We've got terminal customers who want to pack their yards tighter, so we're going to build a rubber-tyred container gantry crane. It has to straddle six rows of boxes with 400 mm gaps plus a truck lane at least 4 m wide, carry one high-cube over five others, and take 50 t under the spreader. It handles 20, 40 and 45 ft boxes, changed over from the cab in 35 s at most. The runways exist already: centres 23.47 m apart, strips 1.8 m wide, good for 20 t a wheel. There's no power along the stacks. The crane must also move itself to the next block, over a paved crossing.

On speed, I want the full load going up at 28 m/min or better and the empty spreader at 55. The trolley should do 60 m/min and the empty crane 120. Trucks never park straight, so the driver must be able to nudge the hanging box 200 mm any way and turn it 4 degrees without moving the crane. At ground level it can be 13.5 m long along the runway, and nothing may stand more than 1.9 m outside a runway's centre line, because the next crane passes there. It lives outdoors by the sea. Boxes are to ISO 668 and ISO 1161, stairs and ladders to ISO 14122.

We'd make 100 a year, and I want the build cost under 1.1 million euros. Remember we're a steel fabricator. The biggest things we can cut are 6 m of bar or a 3 by 1.5 m plate, and our lathe takes nothing over 280 mm across.

The designer's answer:

**What the yard asks**

Six high-cubes stand 17,376 mm high, so I set the lift at 18,100. I estimate headblock and spreader at 13 t, the trolley at 32 t and the crane at 135 t. With 50 t on the spreader, the ropes carry 63 t (618 kN) and the rails 95 t.

The worst wheel load comes with the trolley at the end of its 18 m travel. One side then carries 88% of 95 t plus half of the other 90 t, about 129 t, and on the power side some 4 t more for the two houses.

| Choice | Taken | Set aside, and why |
|---|---|---|
| Wheels | 16, about 17 t each | 8: about 33 t each, over the runway's 20 t |
| Turning them | each station's travel motor | steering cylinders: eight more actuators and a hydraulic system |
| Trolley | on top of two girders | slung under one girder: over 2 m of machinery would raise girder and legs |
| Hoist | two drums | one drum: a 130 kNm gearbox, and ropes led to headblock ends 5.5 m apart |
| Spreader drive | one motor, chain and racks | hydraulic cylinders: oil and hoses on a hanging load |

**Wheel stations that turn themselves**

Each corner has a rocker with two stations 2,100 apart. A station is one driven and one idle tyre, 14.00-24, on either side of a gearbox. The rocker swings 3° each way on a 127 mm pin, so its two stations share the load. The pin takes about 632 kN in double shear, about 25 MPa.

A swivel tube of 228 mm with a 38 mm wall stands on the gearbox. It turns in two bronze bushes in the rocker, which rests on it through a roller thrust bearing. If one tyre goes flat, 316 kN acts 555 mm off centre. That is 175 kNm, or about 200 MPa in the tube with the direct load.

An electric bolt locks the station straight, crosswise, parked or for spinning. With the bolt drawn, the driven tyre rolls the station round with 5.7 kNm / 0.685 m × 0.555 m = 4.6 kNm, twice that at peak. Tyre scrub is hard to predict, so this needs a trial.

Eight 15 kW drives at 63:1 push with 8 × 5.7 / 0.685 = 67 kN. Rolling the loaded crane at an assumed 2% takes 36 kN.

**A portal governed by stiffness**

Each girder is a box 1,607 high with flanges 965 × 16 and webs 9.5 thick. Two trolley wheels of 233 kN, 3.9 m apart, sag it 22 mm (I = 2.56 × 10¹⁰ mm⁴, simply supported), or 1/1,050 of the span. Bending stress is only about 2,700 kNm / 31,900 cm³ = 85 MPa. High-strength steel would cost more and sag the same, so S355 serves the cost aim.

The tyres hold a leg's foot only weakly, so its bending grows upward. The leg widens from 860 at the sill to 1,490 at the girder, just inside our plate width. From 8.8 m up, a flat down the middle of each wide face halves the free width of its 8 mm plate. Tube ties and one diagonal brace each side frame. The ties' and diagonals' end eyes slide 20 mm either way and are welded with the pins in, which sets each length on the real legs.

**Two hoists and four small winches**

The load hangs in eight falls of 26 mm rope, 77 kN each, against a breaking load of 590 kN. Each drum needs 2 × 77 kN × 0.419 m = 65 kNm and its 170 kW motor gives 66 through 63:1. At 1,485 rpm the load rises at 31 m/min. The shafts then need 618 × 0.518 / 0.96 = 333 kW of the 340 installed. Each spring brake holds 3,150 Nm where the load asks about 1,030. Unequal turns of the drums trim the box.

Four winches, one in each quarter of the deck, pull the headblock by slanting 18 mm ropes. One side's pair shifts the box and a diagonal pair turns it. The worst case is a full load near the ground. Holding it 200 mm aside takes 618 × 0.2 / 18.7 = 6.6 kN, which two steep ropes deliver at about 48 kN each, or 41 once their own lift on the load is counted. The winches are rated for 40 kN and reach 80 briefly. They need 30 kW motors in place of 22, for 40 × 30 / 22 = 55 kN, with 13 kNm gearboxes to match; their sizes and their room on the deck have to be worked out. Cornerwise, one rope does the shifting, at 6.6 / 0.102 = 65 kN, or 58 with the lift counted, which is above those 55 too. Turning the box 4° as well takes 618 × 2.8² × 0.07 / 18.7 = 18 kNm, which two ropes with a lever of 0.26 m each give at 35 kN. This is hardest with a sideways shift: the rope that does both then pulls 41 + 35 = 76 kN, within the 110 that the 30 kW motors would reach briefly; motor heat and rope strength at that pull are still to be checked.

Four 7.5 kW gearmotors drive the trolley wheels with 25 kN, and reach 70 m/min. Guide rollers run beside one rail only, and catches reach under the girder flanges.

**A spreader for three lengths**

Four arms of 152 × 660 × 16 slide on greased bronze pads in twin sleeves. The arms lie side by side, so one at each end takes 57% of that end's load. At 45 ft this is 140 kN × 4.07 m / 3,310 cm³ = 172 MPa, and about 183 with the end's own weight. A 5.5 kW motor turns two pinions that a chain keeps in step. Stops set 20 and 45 ft, and an encoder finds 40 ft.

A twistlock carries 123 kN through an M42 thread: 110 MPa, or 219 if only two carry. A landing pin blocks a cam on each twistlock until the spreader sits on the box, so no lock can turn in the air.

**Power and cables**

Hoisting draws about 360 kW after losses and the trolley 35, so a 450 kW diesel generator set hangs under one sill. The electrical house stands above it, sealed and cooled against salt air, with its braking resistor in an open porch. Cables climb the legs in ducts and reach the trolley by an energy chain on the far girder. The spreader cable coils into a basket on the headblock.

**Built within our saw, table and lathe**

Cutting and welding need no dies or moulds, which suits 100 cranes a year; whether our shop has the hours for two a week has to be worked out.

| Pieces | Material | Process and what it asks |
|---|---|---|
| Girders, sills, legs, rockers | S355 | sawn and cut, welded, painted; girders in five 5 m lengths, the legs' wide faces in six courses |
| Pivot lugs and cheeks | S355 | plasma-cut, bored on the mill before welding |
| Swivel tubes | S355 | sawn, ground |
| Wheel hubs | C45 | turned at 278 mm, so the bolts sit on a 240 mm circle |
| Stub axles, twistlocks | 42CrMo4 | turned; twistlock heads milled |
| Trolley wheels, 507 mm | 42CrMo4 | too big to turn: sawn from bar, bored, hardened, ground |
| Rope drums | S355 | sawn tube with bought grooved sleeves, as we can't turn 813 mm |
| Bushes; arm pads | phosphor bronze | turned; milled |
| Stair flights, railings, house sheets | S235 | sawn, bent, laser-cut, folded |

Motors, gearboxes, brakes, rolling bearings, sheaves, tyres, rims, ropes and cubicles are bought.

**Putting it up and looking after it**

The order is bogies, sills, legs, braces, the two houses, girders with walkways, stairs, trolley, then spreader, ropes and cables. The drum hoods unbolt, and one front panel of the electrical house comes off to change a cubicle. The driver boards from a landing level with the cabin's stage, through gates that unlock only with the trolley at its buffers.

**Check against the brief**

| Target | Verdict |
|---|---|
| 50 t | to be tested: statically the sections above hold, at up to 219 MPa against a yield of 345 or more; fatigue of the welds and the twistlock threads has to be worked out, and an overload test remains |
| One over five | met: 710 mm clear |
| Six rows and 4 m lane | met: 4.58 m lane |
| Box lengths, 35 s | about 30 s at steady speed; to be tested |
| Runway strips | met: 1,495 mm over the tyres |
| 20 t a wheel | about 17 t on level ground without wind; the share of wind and braking has to be worked out, and the crane weighed. Missed beside a flat tyre, with 33 t: the terminals have to be asked whether their runways bear that |
| Moving to the next block | to be tested: turning torque |
| Hoist 28 and 55, trolley 60, travel 120 m/min | 31 and 62, 70, 135 by calculation; to be tested |
| 200 mm and 4° | missed with a full load near the ground: the shift alone is above the 22 kW winches' rating; the 30 kW motors have to go in; a cornerwise shift, or shift and turn together, is above their rating too, so motor heat has to be worked out and then tested |
| 13.5 m long; 1.9 m outside | met: 12.06 m; 1.70 m, at the stairs |
| Sea air | not shown: a paint system for C5 of ISO 12944 has to be chosen, and tested in salt spray with the arms' bare, greased tracks |
| ISO 668, ISO 1161 | met: twistlock centres and heads follow them |
| ISO 14122 | missed: one flight climbs 5.52 m and another 3.45 m without a landing, over the 3 m limit; before release the lowest three flights, 51 risers of 230 mm, must become four of 13 at most (2.99 m), with one more landing and more length; room for them beside the ladder and the junction cabinet has to be worked out |
| 1.1 million euros | not costed; S355, catalogue drives and no steering gear serve it, but steel, bought parts and hours have to be priced before release |

Three more weak spots remain. The hoist brakes act on the gearbox input, so nothing holds a drum if its gearing breaks. Before release each needs a brake on the drum itself, for more than the load's 65 kNm; its disc, its caliper and their room at the hood have to be worked out. The small wheel-bolt circle needs special rims, whose load rating and price the rim maker has yet to confirm. There are no storm anchors yet, so a storm could push the crane along its runway or tip it. Before release it needs tie-downs, with sockets in the runways, sized to the yard's wind figures. The model doesn't have these changes yet: it still has the 22 kW winch motors with their gearboxes and the lowest three stair flights undivided, and it lacks the drum brakes, the tie-downs and their sockets.

design.py (build123d, millimetres) builds the pieces and their assembly, and ends with product, the parts list, where each made piece names the folder of its shop programs. Part 1 of 7:

FILE: design.py
"""Rubber-tyred container gantry crane: 16 wheels, six rows and a lane, one over five, 50 t under the spreader.

x runs along the girders toward the power house, y along the stack, z up.
"""

import math
from collections import defaultdict
from contextlib import contextmanager
from functools import cache

from build123d import *


X, Y, Z = Vector(1, 0, 0), Vector(0, 1, 0), Vector(0, 0, 1)
BOTH = (-1, 1)
CORNERS = [(a, b) for a in BOTH for b in BOTH]

# Stock: plate by its nearest whole millimetre
T2, T3, T5, T6, T8, T10, T13, T16, T19, T25, T32, T38 = 1.9, 3.04, 4.76, 6.35, 7.94, 9.53, 12.7, 15.88, 19.05, 25.4, 31.75, 38.1
INCH = 25.4
# ISO 4017 bolts, class 10.9, and ISO 4032 nuts, all set with thread locker: pitch, across flats, head, nut, clearance hole
METRIC = {4: (0.7, 7, 2.8, 3.2, 4.5), 8: (1.25, 13, 5.3, 6.8, 9), 12: (1.75, 18, 7.5, 10.8, 14), 16: (2, 24, 10, 14.8, 18), 20: (2.5, 30, 12.5, 18, 22),
        24: (3, 36, 15, 21.5, 26), 42: (4.5, 65, 26, 34, 45)}
# DIN 6885 keys: width, height, length, depth of the seat
WHEEL_KEY, AXLE_KEY, HOIST_KEY = (28, 16, 140, 10), (36, 20, 100, 12), (25, 14, 110, 9)

S355, S235, C45, CRMO, BRONZE = "structural steel S355", "mild steel S235", "steel C45", "alloy steel 42CrMo4", "phosphor bronze"
GREY, DARK, RED, YELLOW = "#565b5e paint", "#434547 paint", "#e3302a paint", "#c9bd22 paint"
CREAM, PALE, WHITE, ZINC = "#f3f1dc paint", "#c3cfcf paint", "#eef1f0 paint", "zinc steel"


def polar(radius, angle):
    return radius * math.cos(math.radians(angle)), radius * math.sin(math.radians(angle))


def pitch_circle(d, count, first=0):
    return [polar(d / 2, first + 360 * k / count) for k in range(count)]


def spaced(count, pitch):
    """Places at an even pitch about zero."""
    return [(k - (count - 1) / 2) * pitch for k in range(count)]


# Main sizes
SPAN = 23470
GAUGE = 8150  # between the girders' centres
PIVOTS = 8500  # between the bogie pivots
STATIONS = 2100  # between the wheel stations of a bogie
OVER_GUARDS = 12060
LIFT = 18100
PAYLOAD_KG = 50000

# Wheel station: z up from the ground, x along the axle, y toward the bogie's middle
TYRE_D, TYRE_W, RIM_D, RIM_W = 1370, 385, 24 * INCH, 10 * INCH  # 14.00-24 on a 10.00-24 rim
AXLE_Z, TYRE_X = TYRE_D / 2, 555
HUB_D, HUB_L, HUB_SPIGOT, HUB_NOSE = 278, 160, 196, 16  # the spigot ends under the bolts' heads, clear of a socket
HUB_X = TYRE_X - 90
RIM_DISC = 25
WHEEL_BOLTS = pitch_circle(240, 8, 22.5)  # the lathe swings no hub for an ISO 4107 circle
CONE_BORE, CUP_D, TAPER_W, CUP_W, SEAL_W = 100, 180, 37, 29, 15  # bearing 30220 and its seal
CUP_SEAT, CONE_W = CUP_D - 0.045, 34  # P7, as the cups turn under the load
STUB_D, STUB_FLANGE = 130, 25
STUB_BOLTS = pitch_circle(200, 6)
DRIVE_SHAFT = 110  # m6, in a hub that is shrunk on over two keys: 103 MPa on their flanks at rated torque without the fit's help
GEARBOX_X, GEARBOX_Y, GEARBOX_TOP = 345, 300, 1000
FOOT_BOLTS, FOOT_D, FOOT_T = pitch_circle(380, 8, 22.5), 17.5 * INCH, 52
SWIVEL_STOCK, SWIVEL_D, SWIVEL_WALL = 9 * INCH, 228.2, T38  # with one tyre flat, 172 kNm: 198 MPa in the tube and 187 kN in a bolt
CAP_BOLTS, GROMMET_D = pitch_circle(190, 3, 90), 80
THRUST_D, THRUST_H = 14 * INCH, 3 * INCH
INDEX_R, LOCK_D, LOCK_STROKE, LOCK_UNDER = 320, 40, 50, 40  # the tyres swing through 48 under the lock's housing
LOCK_BOLTS = [(a * 75, 520 + b * 120) for a, b in CORNERS]
GUARD_W, GUARD_H, GUARD_Z = 1440, 900, 700
GUARD_Y = (OVER_GUARDS - PIVOTS - STATIONS) / 2
GUARD_BOLTS = [(a * 60, b * 130) for a, b in CORNERS]
GUARD_STOP_X, GUARD_STOP_BACK, GUARD_STOP_Z = 620, 50, 1290  # stop buttons at hand height (ISO 13850)

# Rocker: y along it, about the pivot
PIVOT_Z, PIVOT_D, PIVOT_SEAT, ROCK = 1830, 5 * INCH, 150, 3
ROCKER_Z, ROCKER_W, ROCKER_H, ROCKER_MID = 1550, 742, 580, 600
ROCKER_DECK = ROCKER_Z + T25
ROCKER_TOP = ROCKER_DECK + ROCKER_H + T13
HOUSING_D, HOUSING_H, BUSH_SEAT, BUSH_L, BUSH_FLANGE, BUSH_RIM = 13 * INCH, 420, 254.4, 70, 275, 10
NOSE_Y0, NOSE_Y1, NOSE_W, NOSE_H = ROCKER_MID / 2 + T16, 845, 420, 360
NOSE_R = 200  # round the swivel housing
NOSE_SLOPE = math.degrees(math.atan2(ROCKER_H - 20 - NOSE_H, NOSE_Y1 - NOSE_Y0))
NOSE_SPLAY = math.degrees(math.atan2((ROCKER_W - NOSE_W) / 2, NOSE_Y1 - NOSE_Y0))
INDEX_Z = ROCKER_Z - THRUST_H - T32 / 2
SWIVEL_Z0, SWIVEL_Z1 = GEARBOX_TOP + FOOT_T, ROCKER_DECK + HOUSING_H + BUSH_RIM + 0.5
KEEPER_BOLTS, KEEPER_STOP = [(a * 38, 0) for a in BOTH], (0, 100)
GREASE_AT, GREASE_W, GREASE_DEPTH = 20, 5, 1.5  # the groove in a pivot bush, from its flange

# Sills
SILL_TOP, SILL_L, SILL_W, SILL_FLANGE, SILL_WEB = 3270, 9120, 840, 35 * INCH, 27 * INCH
SILL_Z = SILL_TOP - SILL_WEB - 2 * T13
ROCK_STOP_Y = 205  # from the pivot
ROCK_GAP = (ROCKER_TOP - PIVOT_Z) * (1 / math.cos(math.radians(ROCK)) - 1) + (ROCK_STOP_Y + T19 / 2) * math.tan(math.radians(ROCK))
SILL_TRAY_W, SILL_TRAY_L = 3 * INCH, 4400
STATION_BOLTS = [(a * 130, 0) for a in BOTH]
LEG_FOOT_BOLTS = [(a * 495, y) for a in BOTH for y in spaced(6, 160)]

# Legs, in courses that the cutting table takes
LEG_Z, COURSE, COURSES = SILL_TOP + 2 * T25, 2886, 6
LEG_H = COURSE * COURSES
LEG_W0, LEG_W1, LEG_SIDE, LEG_LIP = 860, 1490, 34 * INCH, 15
LEG_D = LEG_SIDE + 2 * T8
LEG_LEAN = math.degrees(math.atan2((LEG_W1 - LEG_W0) / 2, LEG_H))
LEG_FACE = (GAUGE - LEG_D) / 2  # the faces that look at each other
LEG_HEAD_BOLTS = [(x, b * 530) for b in BOTH for x in spaced(8, 200)]
DOUBLER_L = 3300
STIFFENED_FROM, STIFFENER_GAP = 2, 50  # both wide faces are stiffened from that course's diaphragm to just under the head flange
DUCT_W, DUCT_H, DUCT_X, DUCT_L = 8 * INCH, 3 * INCH, 200, 5500

# Girders: x along them, y outward, z from the underside. Lengths and strakes are what the saw takes
GIRDER_Z = LEG_Z + LEG_H + 2 * T32
GIRDER_L, GIRDER_W, GIRDER_FLANGE, STRAKE, LENGTHS = 25000, 880, 38 * INCH, 31 * INCH, 5
GIRDER_H = 2 * STRAKE + 2 * T16
GIRDER_ROOM = GIRDER_W - 2 * T10
DIAPHRAGMS, DIAPHRAGM_PITCH = 13, 1830
STIFFENER_W, STIFFENER_Z = 4 * INCH, 400  # above the girder's middle
RAIL_W, RAIL_H, RAIL_IN = 3 * INCH, 2 * INCH, 435
RAIL_Y, RAIL_Z = GAUGE / 2 - RAIL_IN, GIRDER_Z + GIRDER_H + RAIL_H
TRAVERSE, TRUCK_END, STRIKER_L, BUFFER_L = 18000, 2300, 8 * INCH, 250  # two buffers take the trolley's 22 kJ in 190; the guide rollers have 220
RAIL_L, STAND_X = 23500, TRAVERSE / 2 + TRUCK_END + STRIKER_L + BUFFER_L
STAND, STAND_H, BUFFER_Y, BUFFER_Z = 10 * INCH, 450, 100, 300
TROUGH_X, TROUGH_Y, TROUGH_W, TROUGH_L, TROUGHS = -500, 190, 14 * INCH, 5100, 4
VANE_Y, VANE_L = 310, TROUGH_L / 2  # from the rail: the trolley slows down over a vane, and stops at its end
# Energy chain: its loop travels half as far as the trolley, from x = -10100 to -1100
LINK_W, LINK_H, LOOP_R, LOOP_X, CHAIN_END_X, CHAIN_END_L = 340, 3 * INCH, 300, -6400, -700, 200
CHAIN_END_BOLTS = [(0, b * 135) for b in BOTH]

# Ties and diagonals of the side frames, each in two lengths that the saw takes
BRACE_X, BRACE_D, LOW_TIE_Z, TOP_TIE_Z, DIAGONAL_IN = 12080, 8 * INCH, 6350, 14550, 420
LUG_REACH, LUG_R, LINK_PIN = 150, 80, 50
EYE_SLIDE = 20  # each way, at each end of a brace
BRACE_WEB_H = 900  # inside the leg, behind the forks
FORK_GAP = T32 + 1
FORK_W = FORK_GAP + 2 * T19
TIE_L = 2 * (LEG_FACE - LUG_REACH)
DIAGONAL_RISE = TOP_TIE_Z - LOW_TIE_Z - 2 * DIAGONAL_IN
DIAGONAL_L = math.hypot(TIE_L, DIAGONAL_RISE)

# Stepladders and landings; treads, railings, toe plates and cages have the sizes of ISO 14122
RISER, GOING, TREAD_W, STRINGER_W = 230, 150, 600, 6 * INCH
STAIR_PITCH, STAIR_SLOPE = math.hypot(RISER, GOING), math.degrees(math.atan2(RISER, GOING))
HOOK, HOOK_BOLT, HOOK_BOLTS = 4 * INCH, 55, (-180, 180)
RAILING_W, RAILING_WALL, RAILING_BEND, RAILING_H, KNEE_H = 1.5 * INCH, 2.6, 120, 1080, 540  # all of one square tube
STAIR_RAIL_H, STAIR_POST_IN = 950, 60
BEARER_W, BEARER_H, LONG_BEARER, SHORT_BEARER, BEARER_IN = 3 * INCH, 4 * INCH, 1680, 700, 130
ARM_W, ARM_H, ARM_X, SHORT_ARM = 6 * INCH, 8 * INCH, -11880, 1110
OUTER_LANE, INNER_LANE, SILL_LANE, STAIR_OUT, STAIR_IN = -13080, -12360, -11420, -13430, -11750
FLOOR_T, TOE_T, GATE_W = T10, 4, 620
FIRST_LEVEL = SILL_TOP + ARM_H + FLOOR_T
# Flights: x and y of the foot, its level in risers, the way up, risers, the open side
FLIGHTS = [(SILL_LANE, -1100, 0, Y, 24, X), (INNER_LANE, 2500, 24, -Y, 12, -X), (OUTER_LANE, 700, 36, Y, 15, -X), (-12550, 3150, 63, X, 5, Z),
           (OUTER_LANE, 800, 51, Y, 12, -X), (OUTER_LANE, 3700, 63, Y, 6, -X), (-12030, 5030, 69, X, 12, Y)]
# Landings: x from and to, y from and to, level in risers
LANDINGS = {"sill": (-11780, -11060, -1850, -1100, 0), "first": (-12730, -11050, 2500, 3400, 24), "second": (STAIR_OUT, STAIR_IN, -270, 700, 36),
            "third": (STAIR_OUT, STAIR_IN, 2950, 3600, 51), "gangway": (-12500, STAIR_IN, 800, 2950, 51), "fourth": (STAIR_OUT, STAIR_IN, -690, 800, 51),
            "fifth": (STAIR_OUT, -12550, 2600, 3700, 63), "sixth": (STAIR_OUT, -12030, 4600, 5420, 69), "girder": (-10230, -9610, 4560, 5400, 81),
            "boarding": (-11800, -11050, 2440, 3560, 68)}  # it ends where the cabin's stage passes
BOARDING_X, BOARDING_Z = LANDINGS["boarding"][0] + 25, FIRST_LEVEL + LANDINGS["boarding"][4] * RISER  # the gates' posts, with the trolley at its buffers
LADDER_L, LADDER_W, LADDER_RAIL, RUNG_PITCH, RUNGS = 4100, 440, 2.5 * INCH, 290, 11
LADDER_FOOT, LADDER_OFF = (-1450, 330), 200
HOOP_OFF = 100
CAGE_W, CAGE_D, CAGE_L = LADDER_W + 2 * (T10 + HOOP_OFF) + RAILING_W, 650, 1875
CAGE_BACK, CAGE_SIDE = CAGE_D + (RAILING_W + T6) / 2, (CAGE_W + RAILING_W + T6) / 2  # its upright bars

# Girder walkways, from the girder's underside
WALK_Z = FIRST_LEVEL + LANDINGS["girder"][4] * RISER - GIRDER_Z
TRAY_L, TRAYS, TRAY_W, TRAY_Y, TOE_H = 2400, 10, 660, 830, 100
TRAY_BOLTS = [(a * 200, a * (TRAY_L / 2 - 30)) for a in BOTH]
BRACKET_L, LAMP_ARM_L, LAMP_Z = 720, 900, WALK_Z - 120
LAMPS = [300 + x for x in spaced(5, 5000)]
MAST_H = 1500

# Electrical house, on the power-side sill: x outward, z from its floor
HOUSE_L, HOUSE_W, HOUSE_H, HOUSE_EAVE, HOUSE_PANELS = 6600, 1380, 2620, 260, 5
HOUSE_Z = SILL_TOP + T25 + T6
HOUSE_BAY, HOUSE_PANEL = HOUSE_L / 3, (HOUSE_L - 40) / HOUSE_PANELS
HOUSE_BOLTS = [(a * 720, b * 700) for a, b in CORNERS]
POST = 4 * INCH
CUBICLE_W, CUBICLE_D, CUBICLE_H, CUBICLE_X = 900, 600, 2000, -330
CUBICLE_BOLTS = [(CUBICLE_D / 2 + 30, b * 350) for b in BOTH]
CUBICLE_YS = [bay + y for bay in spaced(3, HOUSE_BAY) for y in spaced(2, CUBICLE_W + 40)]
# The room is sealed and cooled; the far bay is an open porch, with the door, the ladder and the braking resistor
PORCH_Y, PORCH_OFF, PORCH_LADDER_Y, HOUSE_DOOR = 2200, 460, 2460, (600, 1950, 305, 1050)
FRONT_PANELS, RESISTOR_W, RESISTOR_GLAND = 4, 820, (-450, 2200)
FRONT_PANEL = (HOUSE_PANELS * HOUSE_PANEL / 2 + PORCH_Y) / FRONT_PANELS
PANEL_BOLT_ZS = spaced(4, 800)
PANEL_BOLTS = [(a * (FRONT_PANEL / 2 - INCH), z) for a in BOTH for z in PANEL_BOLT_ZS]
COOLER_BOLTS, COOLER_UP = [(a * 475, b * 200) for a, b in CORNERS], 700
GLAND_AT, GLAND_D = (200, 2470), 220  # the cables' way through the end walls
TRANSIT_SQUEEZE = 3  # a side, an eighth of the rubber round its cables
WAYS = [(-63, 0), (63, 0), (0, -55), (0, 60)]  # through a transit
BOARD_L, BOARD_W, BOARD_AT, SPACER_H = 120, 80, (250, 1400), 15  # stop relay board
BOARD_BOLTS, TERMINAL_XS, TERMINAL_Y = [(x, b * 33) for x in spaced(3, 53) for b in BOTH], spaced(4, 26), -33

# Generator house, hung under that sill
SHED_L, SHED_W, SHED_Z, TANK_H = 3600, 1380, 380, 6 * INCH
SHED_PINS = [(a * 330, b * (SHED_L - POST) / 2, SILL_Z - LUG_REACH) for a, b in CORNERS]
SHED_FLOOR, SHED_TOP = SHED_Z + TANK_H + 2 * T6, SILL_Z - 2 * LUG_REACH
SHED_H = SHED_TOP - SHED_FLOOR
SHED_DOOR = (SHED_L - 2 * POST) / 4
SHED_DOOR_GAP, SHED_LATCH = 14, 340
SHED_DOOR_BOLTS = [(SHED_LATCH, b * (SHED_H - POST) / 2) for b in BOTH]
TANK_PORT, SHED_GLAND, FLUE_Y, FLUE_Z = (-450, 720), (200, 550), 400, 850
FLUE_FLANGE, FLUE_BOLTS = (184, 220, 12), [(a * 72, b * 90) for a, b in CORNERS]
BELLOWS_L, DRAIN_Y = 510, -4000  # the hot pipe grows 24 along the sill and 6 down from its stay
GENSET_FOOT, GENSET_BOLTS = 28, [(a * 480, b * 1000) for a, b in CORNERS]
EXHAUST_D, EXHAUST_BEND, EXHAUST_X, EXHAUST_Z = 6 * INCH, 380, 540, 2600
EXHAUST_Y, SILENCER_Z, SILENCER_L, STACK_L = -4850, 8700, 1800, 5250
JUNCTION_AT, JUNCTION_BOLTS = (-11980, -2700), [(0, b * 480) for b in BOTH]

# Trolley: about its middle, z from the top of the rails
TROLLEY_X = -1600
RAIL_WHEEL_D, RAIL_WHEEL_W, WHEELBASE = 507.4, 100, 3900
AXLE_BORE = 5.5 * INCH  # of its bearings; a wheel's 235 kN bend the axle with 78 MPa at the hub's edge
AXLE_D, AXLE_OUT, AXLE_IN, DRIVE_IN = AXLE_BORE - 0.08, 295, 550, 420  # live axle, h9 for the adapter sleeves: its ends and its gearmotor, from the rail
TRUCK_W, TRUCK_H, TRUCK_L, TRUCK_TOP = 12 * INCH, 18 * INCH, 3300, 590
TRUCK_OUT = TRUCK_W / 2 + T25
UNIT_W, UNIT_BOLTS = 330, [(a * 130, b * 130) for a, b in CORNERS]
TORQUE_X, TORQUE_BOLTS = 230, [(DRIVE_IN + a * 45, -30) for a in BOTH]
CATCH_BOLTS, CATCH_TIP = [(-140, 120), (-140, 220)], 30  # its tip is 25 off the web, as the loaded girders close in by 17
ROLLER_D, ROLLER_W, ROLLER_X, ROLLER_Z = 200, 40, 130, 8  # 31 kN press on the rail's side with 530 MPa
ROLLER_Y = (RAIL_W + ROLLER_D) / 2 + 0.5
TOW_AT, TOW_ARM_L, TOW_ARM_Z, TOW_HEAD_Z = 400, 660, 300, LINK_H + 20 - RAIL_H  # it draws the energy chain
LIMIT_Z, LIMIT_BOLTS = 230, [(a * 60, 0) for a in BOTH]
BEAM_X, BEAM_W, BEAM_H = 1600, 20 * INCH, 24 * INCH
BEAM_L, BEAM_IN, BEAM_TOP = RAIL_Y + TRUCK_OUT - 12, BEAM_X - BEAM_W / 2, TRUCK_TOP + BEAM_H
END_BEAM_Y, END_BEAM_W, CROSS_H, ANCHOR_Y, ANCHOR_Z = 3540, 18 * INCH, 12 * INCH, 2650, 640
DECK_X, DECK_Y, DECK_MID, DECK_SIDE, DECK_Z = 2880, 1980, 1400, 1800, BEAM_TOP + T6
HATCH, GRIP_BOLTS, SPREADER_CABLE = 180, [(0, b * 65) for b in BOTH], 36  # the cables' way through the deck
EDGE = 6 * INCH
EDGE_X = DECK_X - EDGE / 2

# Hoist units: the near one; the far one is the same, turned half round
DRUM_D, DRUM_L, DRUM_Y, DRUM_Z, ROPE_D = 32 * INCH, 2500, -2450, 1550, 26
ROPE_RATE = math.pi * (DRUM_D + ROPE_D) / 720  # mm of lift a degree, reeved two to one
DRUM_END = DRUM_L / 2 + T32
DRUM_BOLTS = pitch_circle(500, 16)
SHELL_D, GROOVES, GROOVE_PITCH, GROOVE_DEPTH = 30 * INCH, 18, 28, 9
WRAP_X, WRAPS = 430, 11  # the rope on the drum at this height of the load, with three dead turns; it leaves at 4 degrees at most
CLAMP_X, CLAMP_H, CLAMP_WAYS = WRAP_X - 20, (DRUM_D - SHELL_D) / 2 + 34, [polar(1, turn) for turn in spaced(4, 20)]
HOIST_X0, HOIST_X1, PAD_TOP = 1430, 1770, BEAM_TOP + T32
STAGES = [(130, 585, 1475, 1605), (108, 432, 1625, 1725), (90, 315, 1480, 1560)]  # from the drum: pinion, wheel, x from and to
SHAFT_YS = [DRUM_Y + sum(pinion + wheel for pinion, wheel, *_ in STAGES[:k]) / 2 for k in range(len(STAGES) + 1)]
MOTOR_Y, HOIST_RATIO, LAYSHAFT_D = SHAFT_YS[-1], math.prod(wheel / pinion for pinion, wheel, *_ in STAGES), 100
HOIST_BOLTS = [(BEAM_X + a * 110, y) for a in BOTH for y in (-3010, -1260)]
MOTOR_FACE, MOTOR_BOLTS, BRAKE_BOLTS = 1050, pitch_circle(540, 4, 45), pitch_circle(470, 4, 45)
MOTOR_SHAFT = 90  # m6, as is the gearbox's input shaft
SPLINE_D, SPLINE_L, COUPLING_D = 200, 180, 400  # DIN 5480 W 200 x 8 x 24, and the barrel coupling's seat in the drum
TAIL_TUBE_D, TAIL_TUBE_L = 9 * INCH, 550  # it carries the journal's 17 kNm into two discs, with 23 MPa at its welds
PEDESTAL_X, PEDESTAL_BOLTS, JOURNAL_D = -1470, [(0, b * 240) for b in BOTH], 120
HOOD_R, HOOD_BOLTS = 462, [(a * 330, -440) for a in BOTH]

# Sway winches: x along the motor, y toward the drum
WINCH_AT, WINCH_Z, WINCH_Y, WINCH_D, WINCH_L, WINCH_FACE, SWAY_ROPE_D = (1900, 850), 320, 450, 18 * INCH, 320, 165, 18
WINCH_GROOVES, WINCH_FLANGE, WINCH_CLAMP_H = 16, 560, 16  # the lift takes 11.9 turns in one layer; 2.5 stay on, and the clamps hold the first
WINCH_FOOT, WINCH_SOLE = DECK_Z + T25, 26
WINCH_BOLTS = [(a * 160, y) for a in BOTH for y in (-170, 170)]
WINCH_DRUM_BOLTS = pitch_circle(280, 8)

# Trolley cabinet, on the far end beam
CABINET_L, CABINET_H, CABINET_D, CABINET_Y, CABINET_Z = 2960, 1280, 400, END_BEAM_Y, BEAM_TOP + T10
AERIAL_X, BUTTON_UP, INLET_DOWN = 1150, 400, 400  # from its middle
CABINET_BOLTS = [(a * 1200, 100) for a in BOTH]
INVERTER_XS, INVERTER_BOLTS = spaced(5, 480), [(a * 160, 0) for a in BOTH]
CABINET_DOOR, JAMB_BOLT_ZS, GASKET_T, GASKET_GAP = CABINET_L / 3, spaced(2, 700), 3, 2  # the gasket is squeezed by a third
CABINET_DOOR_BOLTS = [(0, b * (CABINET_H - T38) / 2) for b in BOTH] + [(a * (CABINET_DOOR - T38) / 2, z) for a in BOTH for z in JAMB_BOLT_ZS]
SUPPLY_AT, SUPPLY_BOLTS = (900, 400), [(a * 220, 0) for a in BOTH]
# Cables out of the cabinet, as place and size: hoist motors, spreader, winch and trolley motors, controls
OUTLETS = [(-30, -55, 50), (30, -55, 50), (0, 60, SPREADER_CABLE)] + [(u, -10, 20) for u in spaced(8, 23)] + [(u, 20, 12) for u in spaced(7, 23)]

# Cabin: x from its back wall, z from its floor
CABIN_AT, CABIN_SIDE, CABIN_L, CABIN_W, CABIN_FRONT, CABIN_H = (-3950, 0, -3200), 1400, 2100, 1800, 960, 2190
CABIN_NOSE = math.hypot(CABIN_L - CABIN_SIDE, (CABIN_W - CABIN_FRONT) / 2)
PANES = {"back": (700, 1000, 1350), "side": (1100, 1000, 1050), "nose": (680, 1850, 1080)}  # windows: width, height, height of the middle
SEAT_X, SEAT_BOLTS, ROOF_GLAND = 800, [(a * 250, b * 250) for a, b in CORNERS], (400, 300)
MOUNT_XS, MOUNT_Y, MOUNT_H = (-3780, -2680), 830, 40
ROOF_COOLER_X = 760
YOKE_Z = CABIN_AT[2] + CABIN_H + T6 + T25 + MOUNT_H
HANGER_Y, HANGER_Z, STRUT = 680, YOKE_Z + T19 + EDGE, 4 * INCH
STRUTS = {"rear": (Vector(MOUNT_XS[0], 0, HANGER_Z), Vector(-EDGE_X, 0, BEAM_TOP - EDGE)), "front": (Vector(-2620, 0, HANGER_Z), Vector(-1700, 0, TRUCK_TOP))}

# Trolley platforms
STEP_X, PLATFORM_X, PLATFORM_Y, PLATFORM_Z = 2550, (2230, 3250), (DECK_Y + 3 * GOING, 3350), DECK_Z - 3 * RISER
OUTRIGGERS = (-1800, -500, 500, 1800)
STAGE_X, STAGE_Y, STAGE_ZS, STAGE_HANGERS = (-3650, -2400), (950, 2400), (-850, BOARDING_Z - RAIL_Z), (1400, OUTRIGGERS[-1])
STAGE_BEARER, STAGE_HANGER_W = STAGE_X[1] - STAGE_X[0] - 20, 4.5 * INCH
APRON_X, APRON_Y = LANDINGS["boarding"][1] + TRAVERSE / 2, 1880  # the lower stage reaches as far as the boarding landing
# The cabin's ladder is climbed from the lower stage, in a cage, through a well in the upper one
CLIMB_X, CLIMB_Y, CLIMB_L = STAGE_X[0] - LADDER_RAIL / 2, 2020, 4900
WELL_X, WELL_Y = CLIMB_X + CAGE_BACK + T6 / 2, CLIMB_Y - CAGE_SIDE + T6 / 2
LADDER_PLATFORM_X = 3710

# Container, 40 ft high cube (ISO 668), with ISO 1161 corner castings
BOX_L, BOX_W, BOX_H, BOX_TOP = 12192, 2438, 2896, 10350
LOCKS_ACROSS, LOCKS_20, LOCKS_40, LOCKS_45 = 2259, 5853, 11985, 13509
CASTING, CASTING_WALL, CASTING_SLOT = (162, 178, 118), 28.5, (63.5, 124.5)

# Spreader: about the middle between its four soles. Its far end; the near one is the same, turned half round
SLEEVE_W, SLEEVE_H, SLEEVE_L, SLEEVE_X, SLEEVE_Z = 8 * INCH, 28 * INCH, 5300, 700, 640
SLEEVE_IN, SLEEVE_TOP = SLEEVE_X - SLEEVE_W, SLEEVE_Z + SLEEVE_H / 2
BOOM_W, BOOM_H, BOOM_L = 6 * INCH, 26 * INCH, 5350  # 50 t bend the inner arm with 148 MPa at 40 ft and 183 at 45 ft
BOOM_XS = (SLEEVE_W / 2 - SLEEVE_X, SLEEVE_W / 2 + SLEEVE_X)
# Pads and shoes are milled to suit the measured tubes, and run on bare, greased tracks. The arms slide only unloaded;
# at 45 ft the two pads under an arm bear 530 kN, 46 MPa, and a shoe 390 kN, 56 MPa
PAD_PLAY, PAD_SEAT, PAD_BOLTS = 1, (194, BOOM_H + 42), [(a * 70, BOOM_H / 2 + 46) for a in BOTH]
PAD_LEDGE, MOUTH_WAIST = 240, 170  # the pads' legs stand on ledges in the mouth's window
SPIGOT_H, SHOE_BOLTS = 500, [(a * 35, 282) for a in BOTH]
MOUTH, MOUTH_H = SLEEVE_L / 2 + 2 * T38, 860
STROKE = ((LOCKS_20 - LOCKS_40) / 2, (LOCKS_45 - LOCKS_40) / 2)
END_W, END_TOP, END_H, HEAD_H, HEAD_L, CORNER_W, STOP_L = 10 * INCH, 560, 12 * INCH, 17 * INCH, 1800, 8 * INCH, 60
END_IN = (LOCKS_40 - END_W) / 2
CHAIN_LINKS, SPROCKET_TEETH, CHAIN_PITCH, CHAIN_W, CHAIN_Z = 258, 26, 38.1, 52, 562  # chain 24B
SPROCKET_D = CHAIN_PITCH / math.sin(math.pi / SPROCKET_TEETH)
PINION_D, RACK, RACK_L = 240, 60, 4100  # module 6
RACK_RATE = math.pi * PINION_D / 360  # mm a degree
TOW, TOW_X, TOW_Y, TOW_Z = 3 * INCH, 390, 1300, 488
SHELF_Z, BACK_ROLLER_D = TOW_Z - TOW / 2 - 0.5, 62
BACK_ROLLER_X = TOW_X + (TOW + BACK_ROLLER_D) / 2 + 0.5  # opposite the pinion, it keeps the rack in mesh
RACK_X = TOW_X - TOW / 2 - RACK + 6  # its pitch line
SPROCKET_X = RACK_X - PINION_D / 2
SPROCKET_Y = math.sqrt(((CHAIN_LINKS - SPROCKET_TEETH) * CHAIN_PITCH / 4) ** 2 - SPROCKET_X ** 2)
HANGING_BOLTS = [(a * 170, b * 170) for a, b in CORNERS]
TWIST_D, TWIST_HEAD, TWIST_TIP = 50, (94, 51), -98  # for ISO 1161 slots: locked, the head reaches 15 under each side; open, it clears ISO 668's tolerances
TWIST_PLAY = 14  # the load hangs this far under the soles; landed, the heads turn this far under the castings' walls
TWIST_SHOULDER = -CASTING_WALL - TWIST_PLAY
TWIST_JOURNAL, TWIST_RISE, SEAT_D, SEAT_DEPTH = 43, 0.3, 64, 25  # in a missed landing the shank's shoulder rises against the sole, with 67 MPa
TWIST_SEAT, TWIST_TOP, TWIST_END, TWIST_FLATS, TWIST_DRIVE = T38 + 20, 140, 34, 20, 36
# Landing pin: its head stands in the way of a cam on the twistlock, and is lifted 4 clear of it only when landed
PROBE_AT, PROBE_D, PROBE_HEAD, PROBE_HEAD_H, PROBE_STROKE = (62, 72), 20, 40, 24, 20
CAM_Z, CAM_R, CAM_HALF_ANGLE = TWIST_TOP - TWIST_DRIVE, 83, 33
PROBE_NECK = round(CAM_Z + T10 + 4)
SWITCH_Z, SWITCH_GAP = PROBE_NECK + PROBE_HEAD_H - 5, 2  # the pin's head covers the switch only when landed
PROBE_OVER = 16  # beyond landed, to the bolt that keeps the pin in
PROBE_STOP_Z = PROBE_NECK + PROBE_HEAD_H + PROBE_OVER + 6
LID_BOLTS = [(0, b * 92) for b in BOTH]
GUIDE_LINE = [(-450, 0), (120, 0), (330, 75)]

# Headblock: sheaves of the near end as x, z and rope circle
SHEAVES, SHEAVE_Y, SHEAVE_W, SHEAVE_PIN = [(-700, 1900, 900), (300, 1600, 710)], 2750, 160, 110
ANCHOR_XS = (-330, -30)
BLOCK_PINS = [(a * (SLEEVE_X - SLEEVE_W / 2), b * 1900, SLEEVE_TOP + LUG_REACH) for a, b in CORNERS]
SADDLE_OUT, SADDLE_DOWN, SADDLE_LEG = 180, 200, 40  # a saddle lug's foot, from the pin, and its leg down the sleeve's side
BLOCK_W, BLOCK_H, BLOCK_Z = 8 * INCH, 16 * INCH, 1040
BLOCK_SIDE, BLOCK_END = SLEEVE_X - SLEEVE_W / 2 - LUG_REACH - T25, SHEAVE_Y - T19 - SHEAVE_W / 2
BLOCK_X, CHEEK_SIDE, CHEEK_Z = BLOCK_SIDE - BLOCK_W / 2, 860, 1090
CHEEK_SPACERS = [(-BLOCK_X, 1156), (BLOCK_X, 1156), (SHEAVES[0][0], 1361)]  # 10 under the sheaves' rims, they keep a slack rope in
SWAY_ARM_H, SOCKET_L, CROSS_RAIL_Z = 6 * INCH, 450, 1560
SWAY_PIN = Vector(760, BLOCK_END - BLOCK_W / 2, CHEEK_Z + SWAY_ARM_H + LUG_REACH)
SWAY_RUN, SWAY_RISE = 2220, RAIL_Z + WINCH_FOOT + WINCH_Z - BOX_TOP - SWAY_PIN.Z  # from that pin to the winch
BASKET_R, BASKET_H, BASKET_Z, THROAT_D, THROAT_Z = 420, 480, BLOCK_Z + BLOCK_H + T6, 14 * INCH, 1150


# ---------------------------------------------------------------- Features and stock forms

PIECES, MAKERS = {}, {}


def listed(entry):
    """Enters a piece in the list of pieces, under the name of its function."""
    def enter(make):
        stem = make.__name__.removeprefix("make_")
        make = cache(make)
        make.title = stem.replace("_", " ").capitalize()
        PIECES[make.title] = dict(entry) if "bought" in entry else {"folder": stem, **entry}
        MAKERS[make.title] = make
        return make
    return enter


def made(finish, material=S355, **more):
    return listed({"material": material, "finish": finish, **more})


def bought(name, finish, kg, material="steel", **more):
    return listed({"bought": name, "material": material, "finish": finish, "grams": round(kg * 1000), **more})


def oblong(length, width, r=0, x=0, y=0):
    """A rectangle's corners, each with its radius."""
    return [(x + a * length / 2, y + b * width / 2, r) for a, b in ((-1, -1), (1, -1), (1, 1), (-1, 1))]


def clear(size, spots):
    """Cut clearance holes for bolts of that size."""
    return [(x, y, METRIC[size][4]) for x, y in spots]


def hole(at, way, d, depth, tap=False, through=True, pitch=None):
    return {"at": Vector(at), "way": Vector(way), "d": d, "depth": depth, "through": through, "pitch": (pitch or METRIC[d][0]) if tap else None}


def tapped(size, spots, t):
    """Tapped holes through a plate or flat."""
    return [hole((x, y, t / 2), -Z, size, t, tap=True) for x, y in spots]


def drilled(size, spots, t):
    """Drilled clearance holes, where the plate is too thick to cut them."""
    return [hole((x, y, t / 2), -Z, METRIC[size][4], t) for x, y in spots]


def tooling(d, t):
    """Four holes round a bore."""
    return drilled(8, pitch_circle(d, 4, 45), t)  # the plate is screwed down by them on the mill


def blind(size, spots, way, depth):
    return [hole(spot, way, size, depth, tap=True, through=False) for spot in spots]


def grease_way(at, way, depth):
    """A nipple's thread, and the drilling behind it."""
    return [hole(at, way, 10, 8, tap=True, through=False, pitch=1), hole(at, way, 8, depth)]


def rod(d, start, end, mode=Mode.ADD):
    """Feature: a cylinder between two points."""
    start, end = Vector(start), Vector(end)
    with Locations(Plane((start + end) / 2, z_dir=end - start)):
        Cylinder(d / 2, (end - start).length, mode=mode)


def block(xs, ys, zs, r=0, about=Axis.Z, mode=Mode.ADD):
    """Feature: a box between limits, its edges along one axis rounded."""
    with BuildPart() as box:
        with Locations(tuple(sum(v) / 2 for v in (xs, ys, zs))):
            Box(*(abs(v[1] - v[0]) for v in (xs, ys, zs)))
        if r:
            fillet(box.edges().filter_by(about), r)
    add(box.part, mode=mode)


def motor(d, start, end):
    """Feature: a motor's flange, ribbed frame, brake and fan cowl, from its flange to its tail."""
    start, end = Vector(start), Vector(end)
    length = (end - start).length
    with BuildPart() as frame:
        for size, low, high in ((1.06, 0, 0.05), (0.9, 0.05, 0.62), (1, 0.62, 0.8), (0.96, 0.8, 1)):
            rod(round(d * size), Z * round(low * length), Z * round(high * length))
        chamfer(frame.edges().sort_by(Axis.Z)[-1], d // 16)
        with Locations((0, 0, round(0.34 * length))), PolarLocations(0.46 * d, 12, 15):
            Box(d // 14, d // 24, length // 2)
    add(Plane(start, z_dir=end - start) * frame.part)


def drill(holes):
    """Feature: drilled and tapped holes; a blind thread has three pitches of core hole and the drill's point below it."""
    for h in holes:
        end = h["at"] + h["way"] * h["depth"]
        rod(h["d"], h["at"], end, Mode.SUBTRACT)
        if h["pitch"] and not h["through"]:
            core, floor = h["d"] - h["pitch"], end + h["way"] * 3 * h["pitch"]
            rod(core, end, floor, Mode.SUBTRACT)
            with Locations(Plane(floor, z_dir=h["way"])):
                Cone(core / 2, 0, 0.3 * core, align=(Align.CENTER, Align.CENTER, Align.MIN), mode=Mode.SUBTRACT)
    return list(holes)


def noted(builder, **sizes):
    """The finished shape, which carries the sizes that the workshop needs."""
    piece = builder.part
    piece.sizes = sizes
    return piece


def shape(outline):
    """A sketch: a circle of that diameter, or a polygon through corners (x, y) and rounded corners (x, y, radius)."""
    with BuildSketch() as sketch:
        if isinstance(outline, (int, float)):
            Circle(outline / 2)
        else:
            turning = sum(a[0] * b[1] - a[1] * b[0] for a, b in zip(outline, outline[1:] + outline[:1]))
            Polygon(*[p[:2] for p in (outline if turning > 0 else outline[::-1])], align=None)
            for x, y, r in (p for p in outline if len(p) > 2 and p[2]):
                fillet(sketch.vertices().sort_by_distance((x, y, 0))[0], r)
    return sketch.sketch


def plate(outline, t, cuts=(), windows=(), holes=(), bores=()):
    """A cut plate about z = 0: cuts (x, y, d) and windows come with the outline, holes are drilled and bores (x, y, d) milled."""
    with BuildPart() as part:
        with BuildSketch():
            add(shape(outline))
            for window in windows:
                add(shape(window), mode=Mode.SUBTRACT)
            for x, y, d in (*cuts, *bores):
                with Locations((x, y)):
                    Circle(d / 2, mode=Mode.SUBTRACT)
        extrude(amount=t / 2, both=True)
        drill(holes)
    return noted(part, t=t, holes=holes, bores=bores)


def bar(section, length, mitres=(0, 0), holes=()):
    """A length of stock along x, about its middle: w lies along y and h along z."""
    kind, w, h, wall = (section.get(key) for key in ("type", "w", "h", "wall"))
    with BuildPart() as part:
        with BuildSketch(Plane.YZ):
            if kind in ("round", "tube"):
                Circle(section["d"] / 2)
                if wall:
                    Circle(section["d"] / 2 - wall, mode=Mode.SUBTRACT)
            elif kind == "box":
                RectangleRounded(w, h, section["r"])
                RectangleRounded(w - 2 * wall, h - 2 * wall, section["r"] - wall, mode=Mode.SUBTRACT)
            elif kind == "angle":
                Polygon((0, 0), (w, 0), (w, wall), (wall, wall), (wall, h), (0, h), align=None)
            elif kind == "channel":
                Polygon((-w / 2, 0), (w / 2, 0), (w / 2, h), (w / 2 - wall, h), (w / 2 - wall, wall), (wall - w / 2, wall), (wall - w / 2, h), (-w / 2, h),
                        align=None)
            else:
                Rectangle(w, h)
        extrude(amount=length / 2 + any(mitres) * (w or section["d"]), both=True)
        if any(mitres):
            for end, mitre in zip(BOTH, mitres):
                split(bisect_by=Plane(X * end * length / 2, z_dir=Vector(*polar(-end, -mitre))))
        drill(holes)
    return noted(part, section=section, length=length, mitres=mitres, holes=holes)


def flat(w, h):
    return {"type": "rect", "w": w, "h": h}


def hollow(w, h, wall):
    return {"type": "box", "w": w, "h": h, "wall": wall, "r": 2 * wall}


def pipe(d, wall=None):
    return {"type": "tube", "d": d, "wall": wall} if wall else {"type": "round", "d": d}


def angle_bar(w, h, wall):
    return {"type": "angle", "w": w, "h": h, "wall": wall}


def channel(w, h, wall):
    return {"type": "channel", "w": w, "h": h, "wall": wall}


def folded(line, width, t, cuts=(), windows=()):
    """A folded sheet whose middle follows the line (x, z), with an inner radius of 1.5 t; cuts and windows lie in the leg at z = 0."""
    points = [Vector(*p) for p in line]
    ways = [(b - a).normalized() for a, b in zip(points, points[1:])]
    outline = []
    for side in BOTH:
        edge = []
        for point, before, after in zip(points, ways[:1] + ways, ways + ways[-1:]):
            corner = point + Z.cross(before + after) * (side * t / 2 / (1 + before.dot(after)))
            turn = round(side * before.cross(after).Z, 6)
            edge.append((corner.X, corner.Y, 1.5 * t if turn > 0 else 2.5 * t if turn < 0 else 0))
        outline += edge[::side]
    with BuildPart() as part:
        extrude(Plane.XZ * shape(outline), amount=width / 2, both=True)
        for x, y, d in cuts:
            rod(d, (x, y, -t), (x, y, t), Mode.SUBTRACT)
        for window in windows:
            extrude(shape(window), amount=t, both=True, mode=Mode.SUBTRACT)
    return noted(part, line=line, width=width, t=t, radius=1.5 * t)


def rolled(radius, sweep_angle, width, t):
    """A sheet rolled about z, from +x."""
    with BuildPart() as part:
        with BuildSketch(Plane.XZ), Locations((radius + t / 2, 0)):
            Rectangle(t, width)
        revolve(axis=Axis.Z, revolution_arc=sweep_angle)
    return noted(part, radius=radius, angle=sweep_angle, width=width, t=t)


def bent(line, d, wall, radius, square=False):
    """A rod or a round or square tube, bent along the line (x, y)."""
    with BuildPart() as part:
        with BuildLine():
            FilletPolyline(*line, radius=radius)
        with BuildSketch(Plane(Vector(*line[0]), x_dir=Z, z_dir=Vector(*line[1]) - Vector(*line[0]))):
            add(shape(oblong(d, d) if square else d))
            if wall:
                add(shape(oblong(d - 2 * wall, d - 2 * wall) if square else d - 2 * wall), mode=Mode.SUBTRACT)
        sweep()
    return noted(part, line=line, d=d, wall=wall, radius=radius, square=square)


def revolved(outside, inside=None):
    """Feature: a round body about z, from its outside and its bore as (diameter, z), both rising."""
    inside = inside or [(0, outside[0][1]), (0, outside[-1][1])]
    revolve(Plane.XZ * shape([(d / 2, z) for d, z in outside + inside[::-1]]), Axis.Z)


def turned(outside, inside=None, holes=()):
    with BuildPart() as part:
        revolved(outside, inside)
        drill(holes)
    return noted(part, outside=outside, inside=inside, holes=holes)


def barrel(d, low, high, lead=1):
    """A plain diameter with a lead-in at each end; a bore takes a negative lead."""
    return [(d - 2 * lead, low), (d, low + abs(lead)), (d, high - abs(lead)), (d - 2 * lead, high)]


def grommet(d):
    """A rubber bush that is pushed into a hole of that size, down to its flange."""
    return turned([(d + 1, -14), (d + 1, 0), (d + 20, 0), (d + 20, 5)], [(d - 12, -14), (d - 12, 5)])


def transit(ways):
    """A rubber plug that seals a wall's opening round its cables (x, y, d)."""
    plug = GLAND_D + 2 * TRANSIT_SQUEEZE
    return turned([(GLAND_D - 2, -14), (plug, -8), (plug, 0), (GLAND_D + 20, 0), (GLAND_D + 20, 5)], holes=[hole((x, y, 5), -Z, d, 19) for x, y, d in ways])


def hexagon(across, high):
    """Feature: a bolt's head or a nut, standing on z = 0."""
    extrude(shape(pitch_circle(across / math.cos(math.pi / 6), 6)), amount=high)


@cache
def make_bolt(size, length):
    with BuildPart() as part:
        hexagon(*METRIC[size][1:3])
        rod(size, (0, 0, 0), (0, 0, -length))
    return part.part


@cache
def make_nut(size):
    with BuildPart() as part:
        hexagon(METRIC[size][1], METRIC[size][3])
        Hole(size / 2)
    return part.part


# ---------------------------------------------------------------- Bogies

@bought("port tyre 14.00-24, 9.5 bar", "#4a4b4c rubber", 150, "rubber NR")
def make_tyre():
    r, w, seat, bead = TYRE_D / 2, TYRE_W / 2, RIM_D / 2, RIM_W / 2
    half = [(seat, bead), (seat + 40, bead), (seat + 120, w - 18), (seat + 190, w), (r - 70, w), (r - 20, w - 18), (r, w - 60)]
    with BuildPart() as part:
        revolve(Plane.XZ * shape(half + [(x, -z) for x, z in half[::-1]]), Axis.Z)
        for side in BOTH:  # tread
            with Locations((0, 0, side * 130)), PolarLocations(r, 20, 9):
                Box(50, 36, 160, mode=Mode.SUBTRACT)
    return part.part


@bought("rim 10.00-24, five-piece", RED, 96)
def make_rim():
    w, disc = RIM_W / 2, HUB_X + HUB_L - TYRE_X
    with BuildPart() as part:
        revolved([(RIM_D + 76, -w - 12), (RIM_D + 76, -w), (RIM_D, -w), (RIM_D, w), (RIM_D + 76, w), (RIM_D + 76, w + 12)],
                 [(RIM_D - 24, -w - 12), (RIM_D - 24, disc), (HUB_SPIGOT + 0.3, disc), (HUB_SPIGOT + 0.3, disc + RIM_DISC), (RIM_D - 24, disc + RIM_DISC),
                         (RIM_D - 24, w + 12)])
        drill([hole((x, y, disc), Z, d, RIM_DISC) for x, y, d in clear(20, WHEEL_BOLTS)])
    return part.part


def hub(inside):
    outside = barrel(HUB_D, 0, HUB_L) + [(HUB_SPIGOT, HUB_L)] + barrel(HUB_SPIGOT, HUB_L, HUB_L + HUB_NOSE)[2:]
    return turned(outside, inside + barrel(CUP_SEAT, 0, HUB_L + HUB_NOSE, -1)[2:], blind(20, [(x, y, HUB_L) for x, y in WHEEL_BOLTS], -Z, 42))


@made(RED, C45)
def make_idle_hub():
    inner, outer = SEAL_W + TAPER_W, HUB_L - TAPER_W
    return hub(barrel(CUP_SEAT, 0, inner, -1)[:2] + [(CUP_SEAT, inner), (164, inner), (164, outer), (CUP_SEAT, outer)])


@made(RED, C45)
def make_driven_hub():
    bore = DRIVE_SHAFT - 0.02
    blank = hub(barrel(bore, 0, HUB_L, -1)[:2] + [(bore, HUB_L), (CUP_SEAT, HUB_L)])
    reach, flanks = keyway(DRIVE_SHAFT, WHEEL_KEY)
    with BuildPart() as part:
        add(blank)
        block((-reach, reach), flanks, (0, HUB_L), mode=Mode.SUBTRACT)
    return noted(part, **blank.sizes, keyway=reach)


@bought("hub sealing cap 180", "#e3302a rubber", 0.5, "rubber NBR")
def make_hub_cap():  # like the hub seal, a steel cup in a rubber skin of 1, which the bore squeezes by a fifth; drawn as all rubber
    with BuildPart() as part:
        revolved([(CUP_D + 0.4, -15), (CUP_D + 0.4, 0), (190, 0), (190, 3), (176, 3), (150, 40)])
        rod(CUP_D - 6, (0, 0, -15), (0, 0, 0), Mode.SUBTRACT)
        rod(144, (0, 0, 0), (0, 0, 37), Mode.SUBTRACT)
    return part.part


@made("blackened steel", CRMO)
def make_stub_axle():
    shoulder, end = HUB_X + SEAL_W - GEARBOX_X, HUB_X + HUB_L - GEARBOX_X - 0.2
    outside = barrel(STUB_D - 0.05, -8, 0)[:2] + [(STUB_D - 0.05, 0)] + barrel(250, 0, STUB_FLANGE) + [(STUB_D + 16, STUB_FLANGE), (STUB_D, STUB_FLANGE + 20),
            (STUB_D, shoulder - 2), (STUB_D - 2, shoulder), (CONE_BORE - 0.02, shoulder)]
    return turned(outside + barrel(CONE_BORE - 0.02, 0, end)[2:],
            holes=[hole((x, y, 0), Z, 22, STUB_FLANGE) for x, y in STUB_BOLTS] + blind(24, [(0, 0, end)], -Z, 46))


@bought("taper roller bearing 30220, 100 x 180 x 37", "ground steel", 1.2)
def make_bearing_cup():
    return turned([(CUP_D - 4, 0), (CUP_D, 2), (CUP_D, CUP_W)], [(149, 0), (166, CUP_W)])


@bought("taper roller bearing 30220, 100 x 180 x 37", "ground steel", 2.45)
def make_bearing_cone():
    front = TAPER_W - CONE_W
    return turned([(150.7, front), (165.9, CUP_W), (128, CUP_W + 4), (128, TAPER_W)], [(CONE_BORE, front), (CONE_BORE, TAPER_W - 3), (CONE_BORE + 6, TAPER_W)])


@made("blackened steel", C45)
def make_cone_spacer():  # the end bolt clamps the cones on it; faced to suit its hub, for 0.05 to 0.15 of end play
    ends = SEAL_W + CONE_W, HUB_L - CONE_W
    return turned(barrel(124, *ends), barrel(CONE_BORE + 0.2, *ends, -1))


@bought("shaft seal 130 x 180 x 15", "black rubber", 0.2, "rubber NBR")
def make_hub_seal():
    return turned([(CUP_D + 0.4, 0), (CUP_D + 0.4, SEAL_W)], [(STUB_D + 4, 0), (STUB_D - 1.5, 8), (170, 8), (170, SEAL_W)])


@made(ZINC)
def make_shaft_end_plate():
    return plate(128, T13, clear(24, [(0, 0)]))


def key_seat(d, middle, key, side=1, mode=Mode.SUBTRACT):
    """Feature: the seat of a parallel key on the +x or -x side of a shaft along z."""
    width, height, length, depth = key
    with BuildSketch(Plane((side * (d / 2 - depth), 0, middle), x_dir=Z, z_dir=X * side)) as seat:
        SlotOverall(length, width)
    extrude(seat.sketch, amount=height, mode=mode)


def key_place(d, middle, key):
    """Where the key lies in that seat."""
    return Pos(d / 2 - key[3], 0, middle)


def keyway(d, key):
    """A hub's keyway: how far it reaches from the axis, and its two flanks."""
    width, height, _, depth = key
    return d / 2 + height - depth + 0.4, (-width / 2, width / 2)


def parallel_key(key):
    with BuildPart() as part:
        key_seat(2 * key[3], 0, key, mode=Mode.ADD)
    return part.part


@bought("parallel key DIN 6885 A 28 x 16 x 140", "steel", 0.47)
def make_key():
    return parallel_key(WHEEL_KEY)


@bought("parallel key DIN 6885 A 36 x 20 x 100", "steel", 0.52)
def make_axle_key():
    return parallel_key(AXLE_KEY)


@bought("parallel key DIN 6885 A 25 x 14 x 110", "steel", 0.29)
def make_hoist_key():
    return parallel_key(HOIST_KEY)


@bought("grease nipple DIN 71412 A M10 x 1", ZINC, 0.01, threads=[{"male": True, "d": 10, "pitch": 1, "from": [0, 0, 0], "to": [0, 0, -6]}])
def make_grease_nipple():
    with BuildPart() as part:
        hexagon(11, 5)
        revolved([(10, -6), (10, 0), (5, 5), (5, 9), (6.5, 10), (4, 13)])
    return part.part


TRAVEL_DRIVE = "bevel-helical wheel gearbox 63:1 with motor 400 V 15 kW, spring brake and encoder"


@bought(TRAVEL_DRIVE, DARK, 520)
def make_travel_gearmotor():
    with BuildPart() as part:
        block((-230, 230), (-GEARBOX_Y, GEARBOX_Y), (400, GEARBOX_TOP), 80, Axis.X)
        block((-180, 180), (200, 680), (450, 700), 90)
        rod(300, (-GEARBOX_X, 0, AXLE_Z), (GEARBOX_X, 0, AXLE_Z))
        motor(300, (0, 500, 700), (0, 500, 1300))
        block((120, 220), (430, 570), (900, 1060), 10)  # terminal box
        rod(140.2, (0, 0, AXLE_Z), (GEARBOX_X, 0, AXLE_Z), Mode.SUBTRACT)
        rod(STUB_D, (-GEARBOX_X, 0, AXLE_Z), (10 - GEARBOX_X, 0, AXLE_Z), Mode.SUBTRACT)
        holes = drill(blind(24, [(x, y, GEARBOX_TOP) for x, y in FOOT_BOLTS], -Z, 46) + blind(20, [(-GEARBOX_X, y, AXLE_Z + z) for y, z in STUB_BOLTS], X, 42)
                      + blind(16, [(x, -GEARBOX_Y, GUARD_Z + z) for x, z in GUARD_BOLTS], Y, 36))
    return noted(part, holes=holes)


@bought(TRAVEL_DRIVE, "steel", 70)
def make_travel_shaft():
    with BuildPart() as part:
        revolved([(140, 0.2), (140, HUB_X), (DRIVE_SHAFT + 0.025, HUB_X)] + barrel(DRIVE_SHAFT + 0.025, 0, HUB_X + HUB_L - 0.2)[2:])
        for side in BOTH:
            key_seat(DRIVE_SHAFT, HUB_X + HUB_L / 2, WHEEL_KEY, side)
        holes = drill(blind(24, [(0, 0, HUB_X + HUB_L - 0.2)], -Z, 46))
    return noted(part, holes=holes)


@made(DARK)
def make_swivel_foot():
    return bar(pipe(FOOT_D), FOOT_T, holes=[hole((FOOT_T / 2, y, z), -X, d, FOOT_T) for y, z, d in clear(24, FOOT_BOLTS)])

@made(DARK)
def make_swivel_tube():
    length = SWIVEL_Z1 - SWIVEL_Z0
    holes = blind(12, [(length / 2, y, z) for y, z in CAP_BOLTS], -X, 26) + [hole((150 - length / 2, 0, SWIVEL_STOCK / 2), -Z, 50, 2 * SWIVEL_WALL)]  # the motor's cable leaves by the side
    return bar(pipe(SWIVEL_D, SWIVEL_WALL - (SWIVEL_STOCK - SWIVEL_D) / 2), length, holes=holes)


@made(DARK)
def make_swivel_cap():
    return plate(HOUSING_D - 15, T13, [(0, 0, GROMMET_D)], holes=drilled(12, CAP_BOLTS, T13))


@bought("open cable grommet 80", "black rubber", 0.04, "rubber EPDM")
def make_small_grommet():
    return grommet(GROMMET_D)


def index_plate(y):
    """Notches for straight travel, spinning, parking and cross travel, for a station that far from the crane's middle."""
    with BuildPart() as part:
        add(plate(2 * INDEX_R, T32, [(0, 0, SWIVEL_D + 0.1)]))
        for turn in (0, round(math.degrees(math.atan2(y, SPAN / 2)), 1), 45, 90):
            with PolarLocations(INDEX_R, 1, 90 - turn):
                Box(2 * LOCK_D, LOCK_D + 2, T32, mode=Mode.SUBTRACT)
        for turn, a in ((0, -1), (90, 1)):  # horns, which meet the lock's housing at the ends of the swing
            with Locations(Rot(0, 0, -turn)):
                block((a * 50, a * 110), (INDEX_R - 40, INDEX_R + 45), (-T32 / 2, T32 / 2))
    return noted(part, t=T32)


@made(DARK)
def make_inner_index_plate():
    return index_plate((PIVOTS - STATIONS) / 2)


@made(DARK)
def make_outer_index_plate():
    return index_plate((PIVOTS + STATIONS) / 2)


@bought("cylindrical roller thrust bearing 228.6 x 355.6 x 76.2, sealed", "ground steel", 13)
def make_thrust_rollers():
    return turned([(THRUST_D - 2, 0), (THRUST_D - 2, 22), (THRUST_D - 14, 22), (THRUST_D - 14, THRUST_H - 22)],
            [(SWIVEL_STOCK + 24, 0), (SWIVEL_STOCK, 12), (SWIVEL_STOCK, THRUST_H - 22)])


@bought("cylindrical roller thrust bearing 228.6 x 355.6 x 76.2, sealed", "ground steel", 7)
def make_thrust_washer():
    return turned(barrel(THRUST_D, THRUST_H - 22, THRUST_H), barrel(SWIVEL_STOCK, THRUST_H - 22, THRUST_H, -1))


@bought("electric locking bolt actuator 24 V 60 W, 40 x 50 stroke, with end switches", WHITE, 22)
def make_lock_actuator():
    with BuildPart() as part:
        block((-50, 50), (INDEX_R + 10, 700), (INDEX_Z - LOCK_UNDER, ROCKER_Z))
        block((-100, 100), (360, 680), (ROCKER_Z - 16, ROCKER_Z), 15)
        rod(LOCK_D + 0.1, (0, INDEX_R, INDEX_Z), (0, 480 + LOCK_STROKE, INDEX_Z), Mode.SUBTRACT)
        rod(LOCK_D + 16, (0, 460, INDEX_Z), (0, 480 + LOCK_STROKE, INDEX_Z), Mode.SUBTRACT)
        drill([hole((x, y, ROCKER_Z), -Z, d, 16) for x, y, d in clear(16, LOCK_BOLTS)])
    return part.part


@bought("electric locking bolt actuator 24 V 60 W, 40 x 50 stroke, with end switches", "chrome", 2)
def make_lock_bolt():
    with BuildPart() as part:
        rod(LOCK_D, (0, INDEX_R - LOCK_D + 2, INDEX_Z), (0, 480, INDEX_Z))
        chamfer(part.edges().sort_by(Axis.Y)[0], 4)
        rod(LOCK_D + 15, (0, 460, INDEX_Z), (0, 480, INDEX_Z))
    return part.part


@made(YELLOW)
def make_guard_plate():
    return plate(oblong(GUARD_W, GUARD_H, 30), T10, [(0, 250, 60)], holes=tapped(8, [(a * 60, 250) for a in BOTH], T10))


@made(DARK)
def make_guard_arm():
    return bar(hollow(4 * INCH, 6 * INCH, T6), GUARD_Y - GEARBOX_Y - T10 - T13)


@made(DARK)
def make_guard_foot():
    return plate(oblong(440, 340, 20), T13, clear(16, GUARD_BOLTS))


@made(YELLOW)
def make_button_seat():
    back = GUARD_STOP_BACK
    return plate([(0, -220), (back, -220), (back, back, 20), (-back, back, 20), (-back, -back, 20)], T6, clear(12, [(0, 0)]))


@bought("ultrasonic obstacle sensor 24 V", "black plastic", 0.5, "PBT")
def make_obstacle_sensor():
    with BuildPart() as part:
        add(Pos(0, 0, 3) * plate(oblong(150, 70, 10), 6, clear(8, [(a * 60, 0) for a in BOTH])))
        rod(56, (0, 0, -8), (0, 0, 70))
    return part.part


@made(RED)
def make_rocker_floor():
    end = STATIONS / 2 + NOSE_R
    half = [(NOSE_R, -end, 150), (NOSE_W / 2 + 15, -NOSE_Y1 - T16), (ROCKER_W / 2, -NOSE_Y0), (ROCKER_W / 2, NOSE_Y0), (NOSE_W / 2 + 15, NOSE_Y1 + T16),
            (NOSE_R, end, 150)]
    locks = [(x, s * (STATIONS / 2 - y)) for s in BOTH for x, y in LOCK_BOLTS]
    return plate(half + [(-p[0], -p[1], *p[2:]) for p in half], T25, [(0, s * STATIONS / 2, BUSH_FLANGE + 4) for s in BOTH], holes=tapped(16, locks, T25))


@made(RED)
def make_rocker_cheek():
    return plate(oblong(ROCKER_MID, ROCKER_H, y=ROCKER_DECK + ROCKER_H / 2 - PIVOT_Z), T38, holes=tooling(240, T38), bores=[(0, 0, PIVOT_SEAT)])


@made(RED)
def make_rocker_bulkhead():
    return plate(oblong(ROCKER_W, ROCKER_H), T16, [(0, 0, 200)])


@made(RED)
def make_rocker_cover():
    return plate(oblong(ROCKER_W - 20, 2 * NOSE_Y0), T13)


@made(RED)
def make_nose_side():
    splay, slope = math.radians(NOSE_SPLAY), math.radians(NOSE_SLOPE)
    length = (NOSE_Y1 - NOSE_Y0 - T16 * math.sin(splay)) / math.cos(splay)
    return plate([(-length / 2, 0), (length / 2, 0), (length / 2, NOSE_H), (-length / 2, NOSE_H + length * math.cos(splay) * math.tan(slope))], T16)


@made(RED)
def make_nose_top():
    slope = math.radians(NOSE_SLOPE)
    length = (NOSE_Y1 - NOSE_Y0 - T16 * math.sin(slope)) / math.cos(slope)
    return plate([(-ROCKER_W / 2, -length / 2), (ROCKER_W / 2, -length / 2), (NOSE_W / 2, length / 2), (-NOSE_W / 2, length / 2)], T16)


@made(RED)
def make_nose_end():
    return plate(oblong(NOSE_W, NOSE_H + 20), T16)


@made(RED)
def make_housing_collar():
    back = NOSE_Y1 - STATIONS / 2
    return plate([(-NOSE_W / 2, back), (NOSE_W / 2, back), (NOSE_R, NOSE_R, 150), (-NOSE_R, NOSE_R, 150)], T19, [(0, 0, HOUSING_D + 0.1)])


@made(DARK)
def make_swivel_housing():
    blank = bar(pipe(HOUSING_D, T38), HOUSING_H, holes=grease_way(Z * HOUSING_D / 2, -Z, T38 + 1))  # grease fills the room between the bushes, and leaves through both
    with BuildPart() as part:
        add(blank)
        for end in BOTH:
            rod(BUSH_SEAT, X * end * HOUSING_H / 2, X * end * (HOUSING_H / 2 - BUSH_L), Mode.SUBTRACT)
    return noted(part, **blank.sizes)


@made("bronze", BRONZE)
def make_swivel_bush():
    return turned(barrel(BUSH_FLANGE, -BUSH_RIM, 0) + [(BUSH_SEAT + 0.09, 0)] + barrel(BUSH_SEAT + 0.09, 0, BUSH_L)[2:],
            barrel(SWIVEL_D + 0.25, -BUSH_RIM, BUSH_L, -1))


@made("bronze", BRONZE)
def make_pivot_bush():
    blank = turned(barrel(190, -10, 0) + [(PIVOT_SEAT + 0.08, 0)] + barrel(PIVOT_SEAT + 0.08, 0, 50)[2:], barrel(PIVOT_D + 0.15, -10, 50, -2))
    with BuildPart() as part:
        add(blank)
        rod(PIVOT_D + 2 * GREASE_DEPTH, Z * (GREASE_AT - GREASE_W / 2), Z * (GREASE_AT + GREASE_W / 2), Mode.SUBTRACT)
    return noted(part, **blank.sizes)
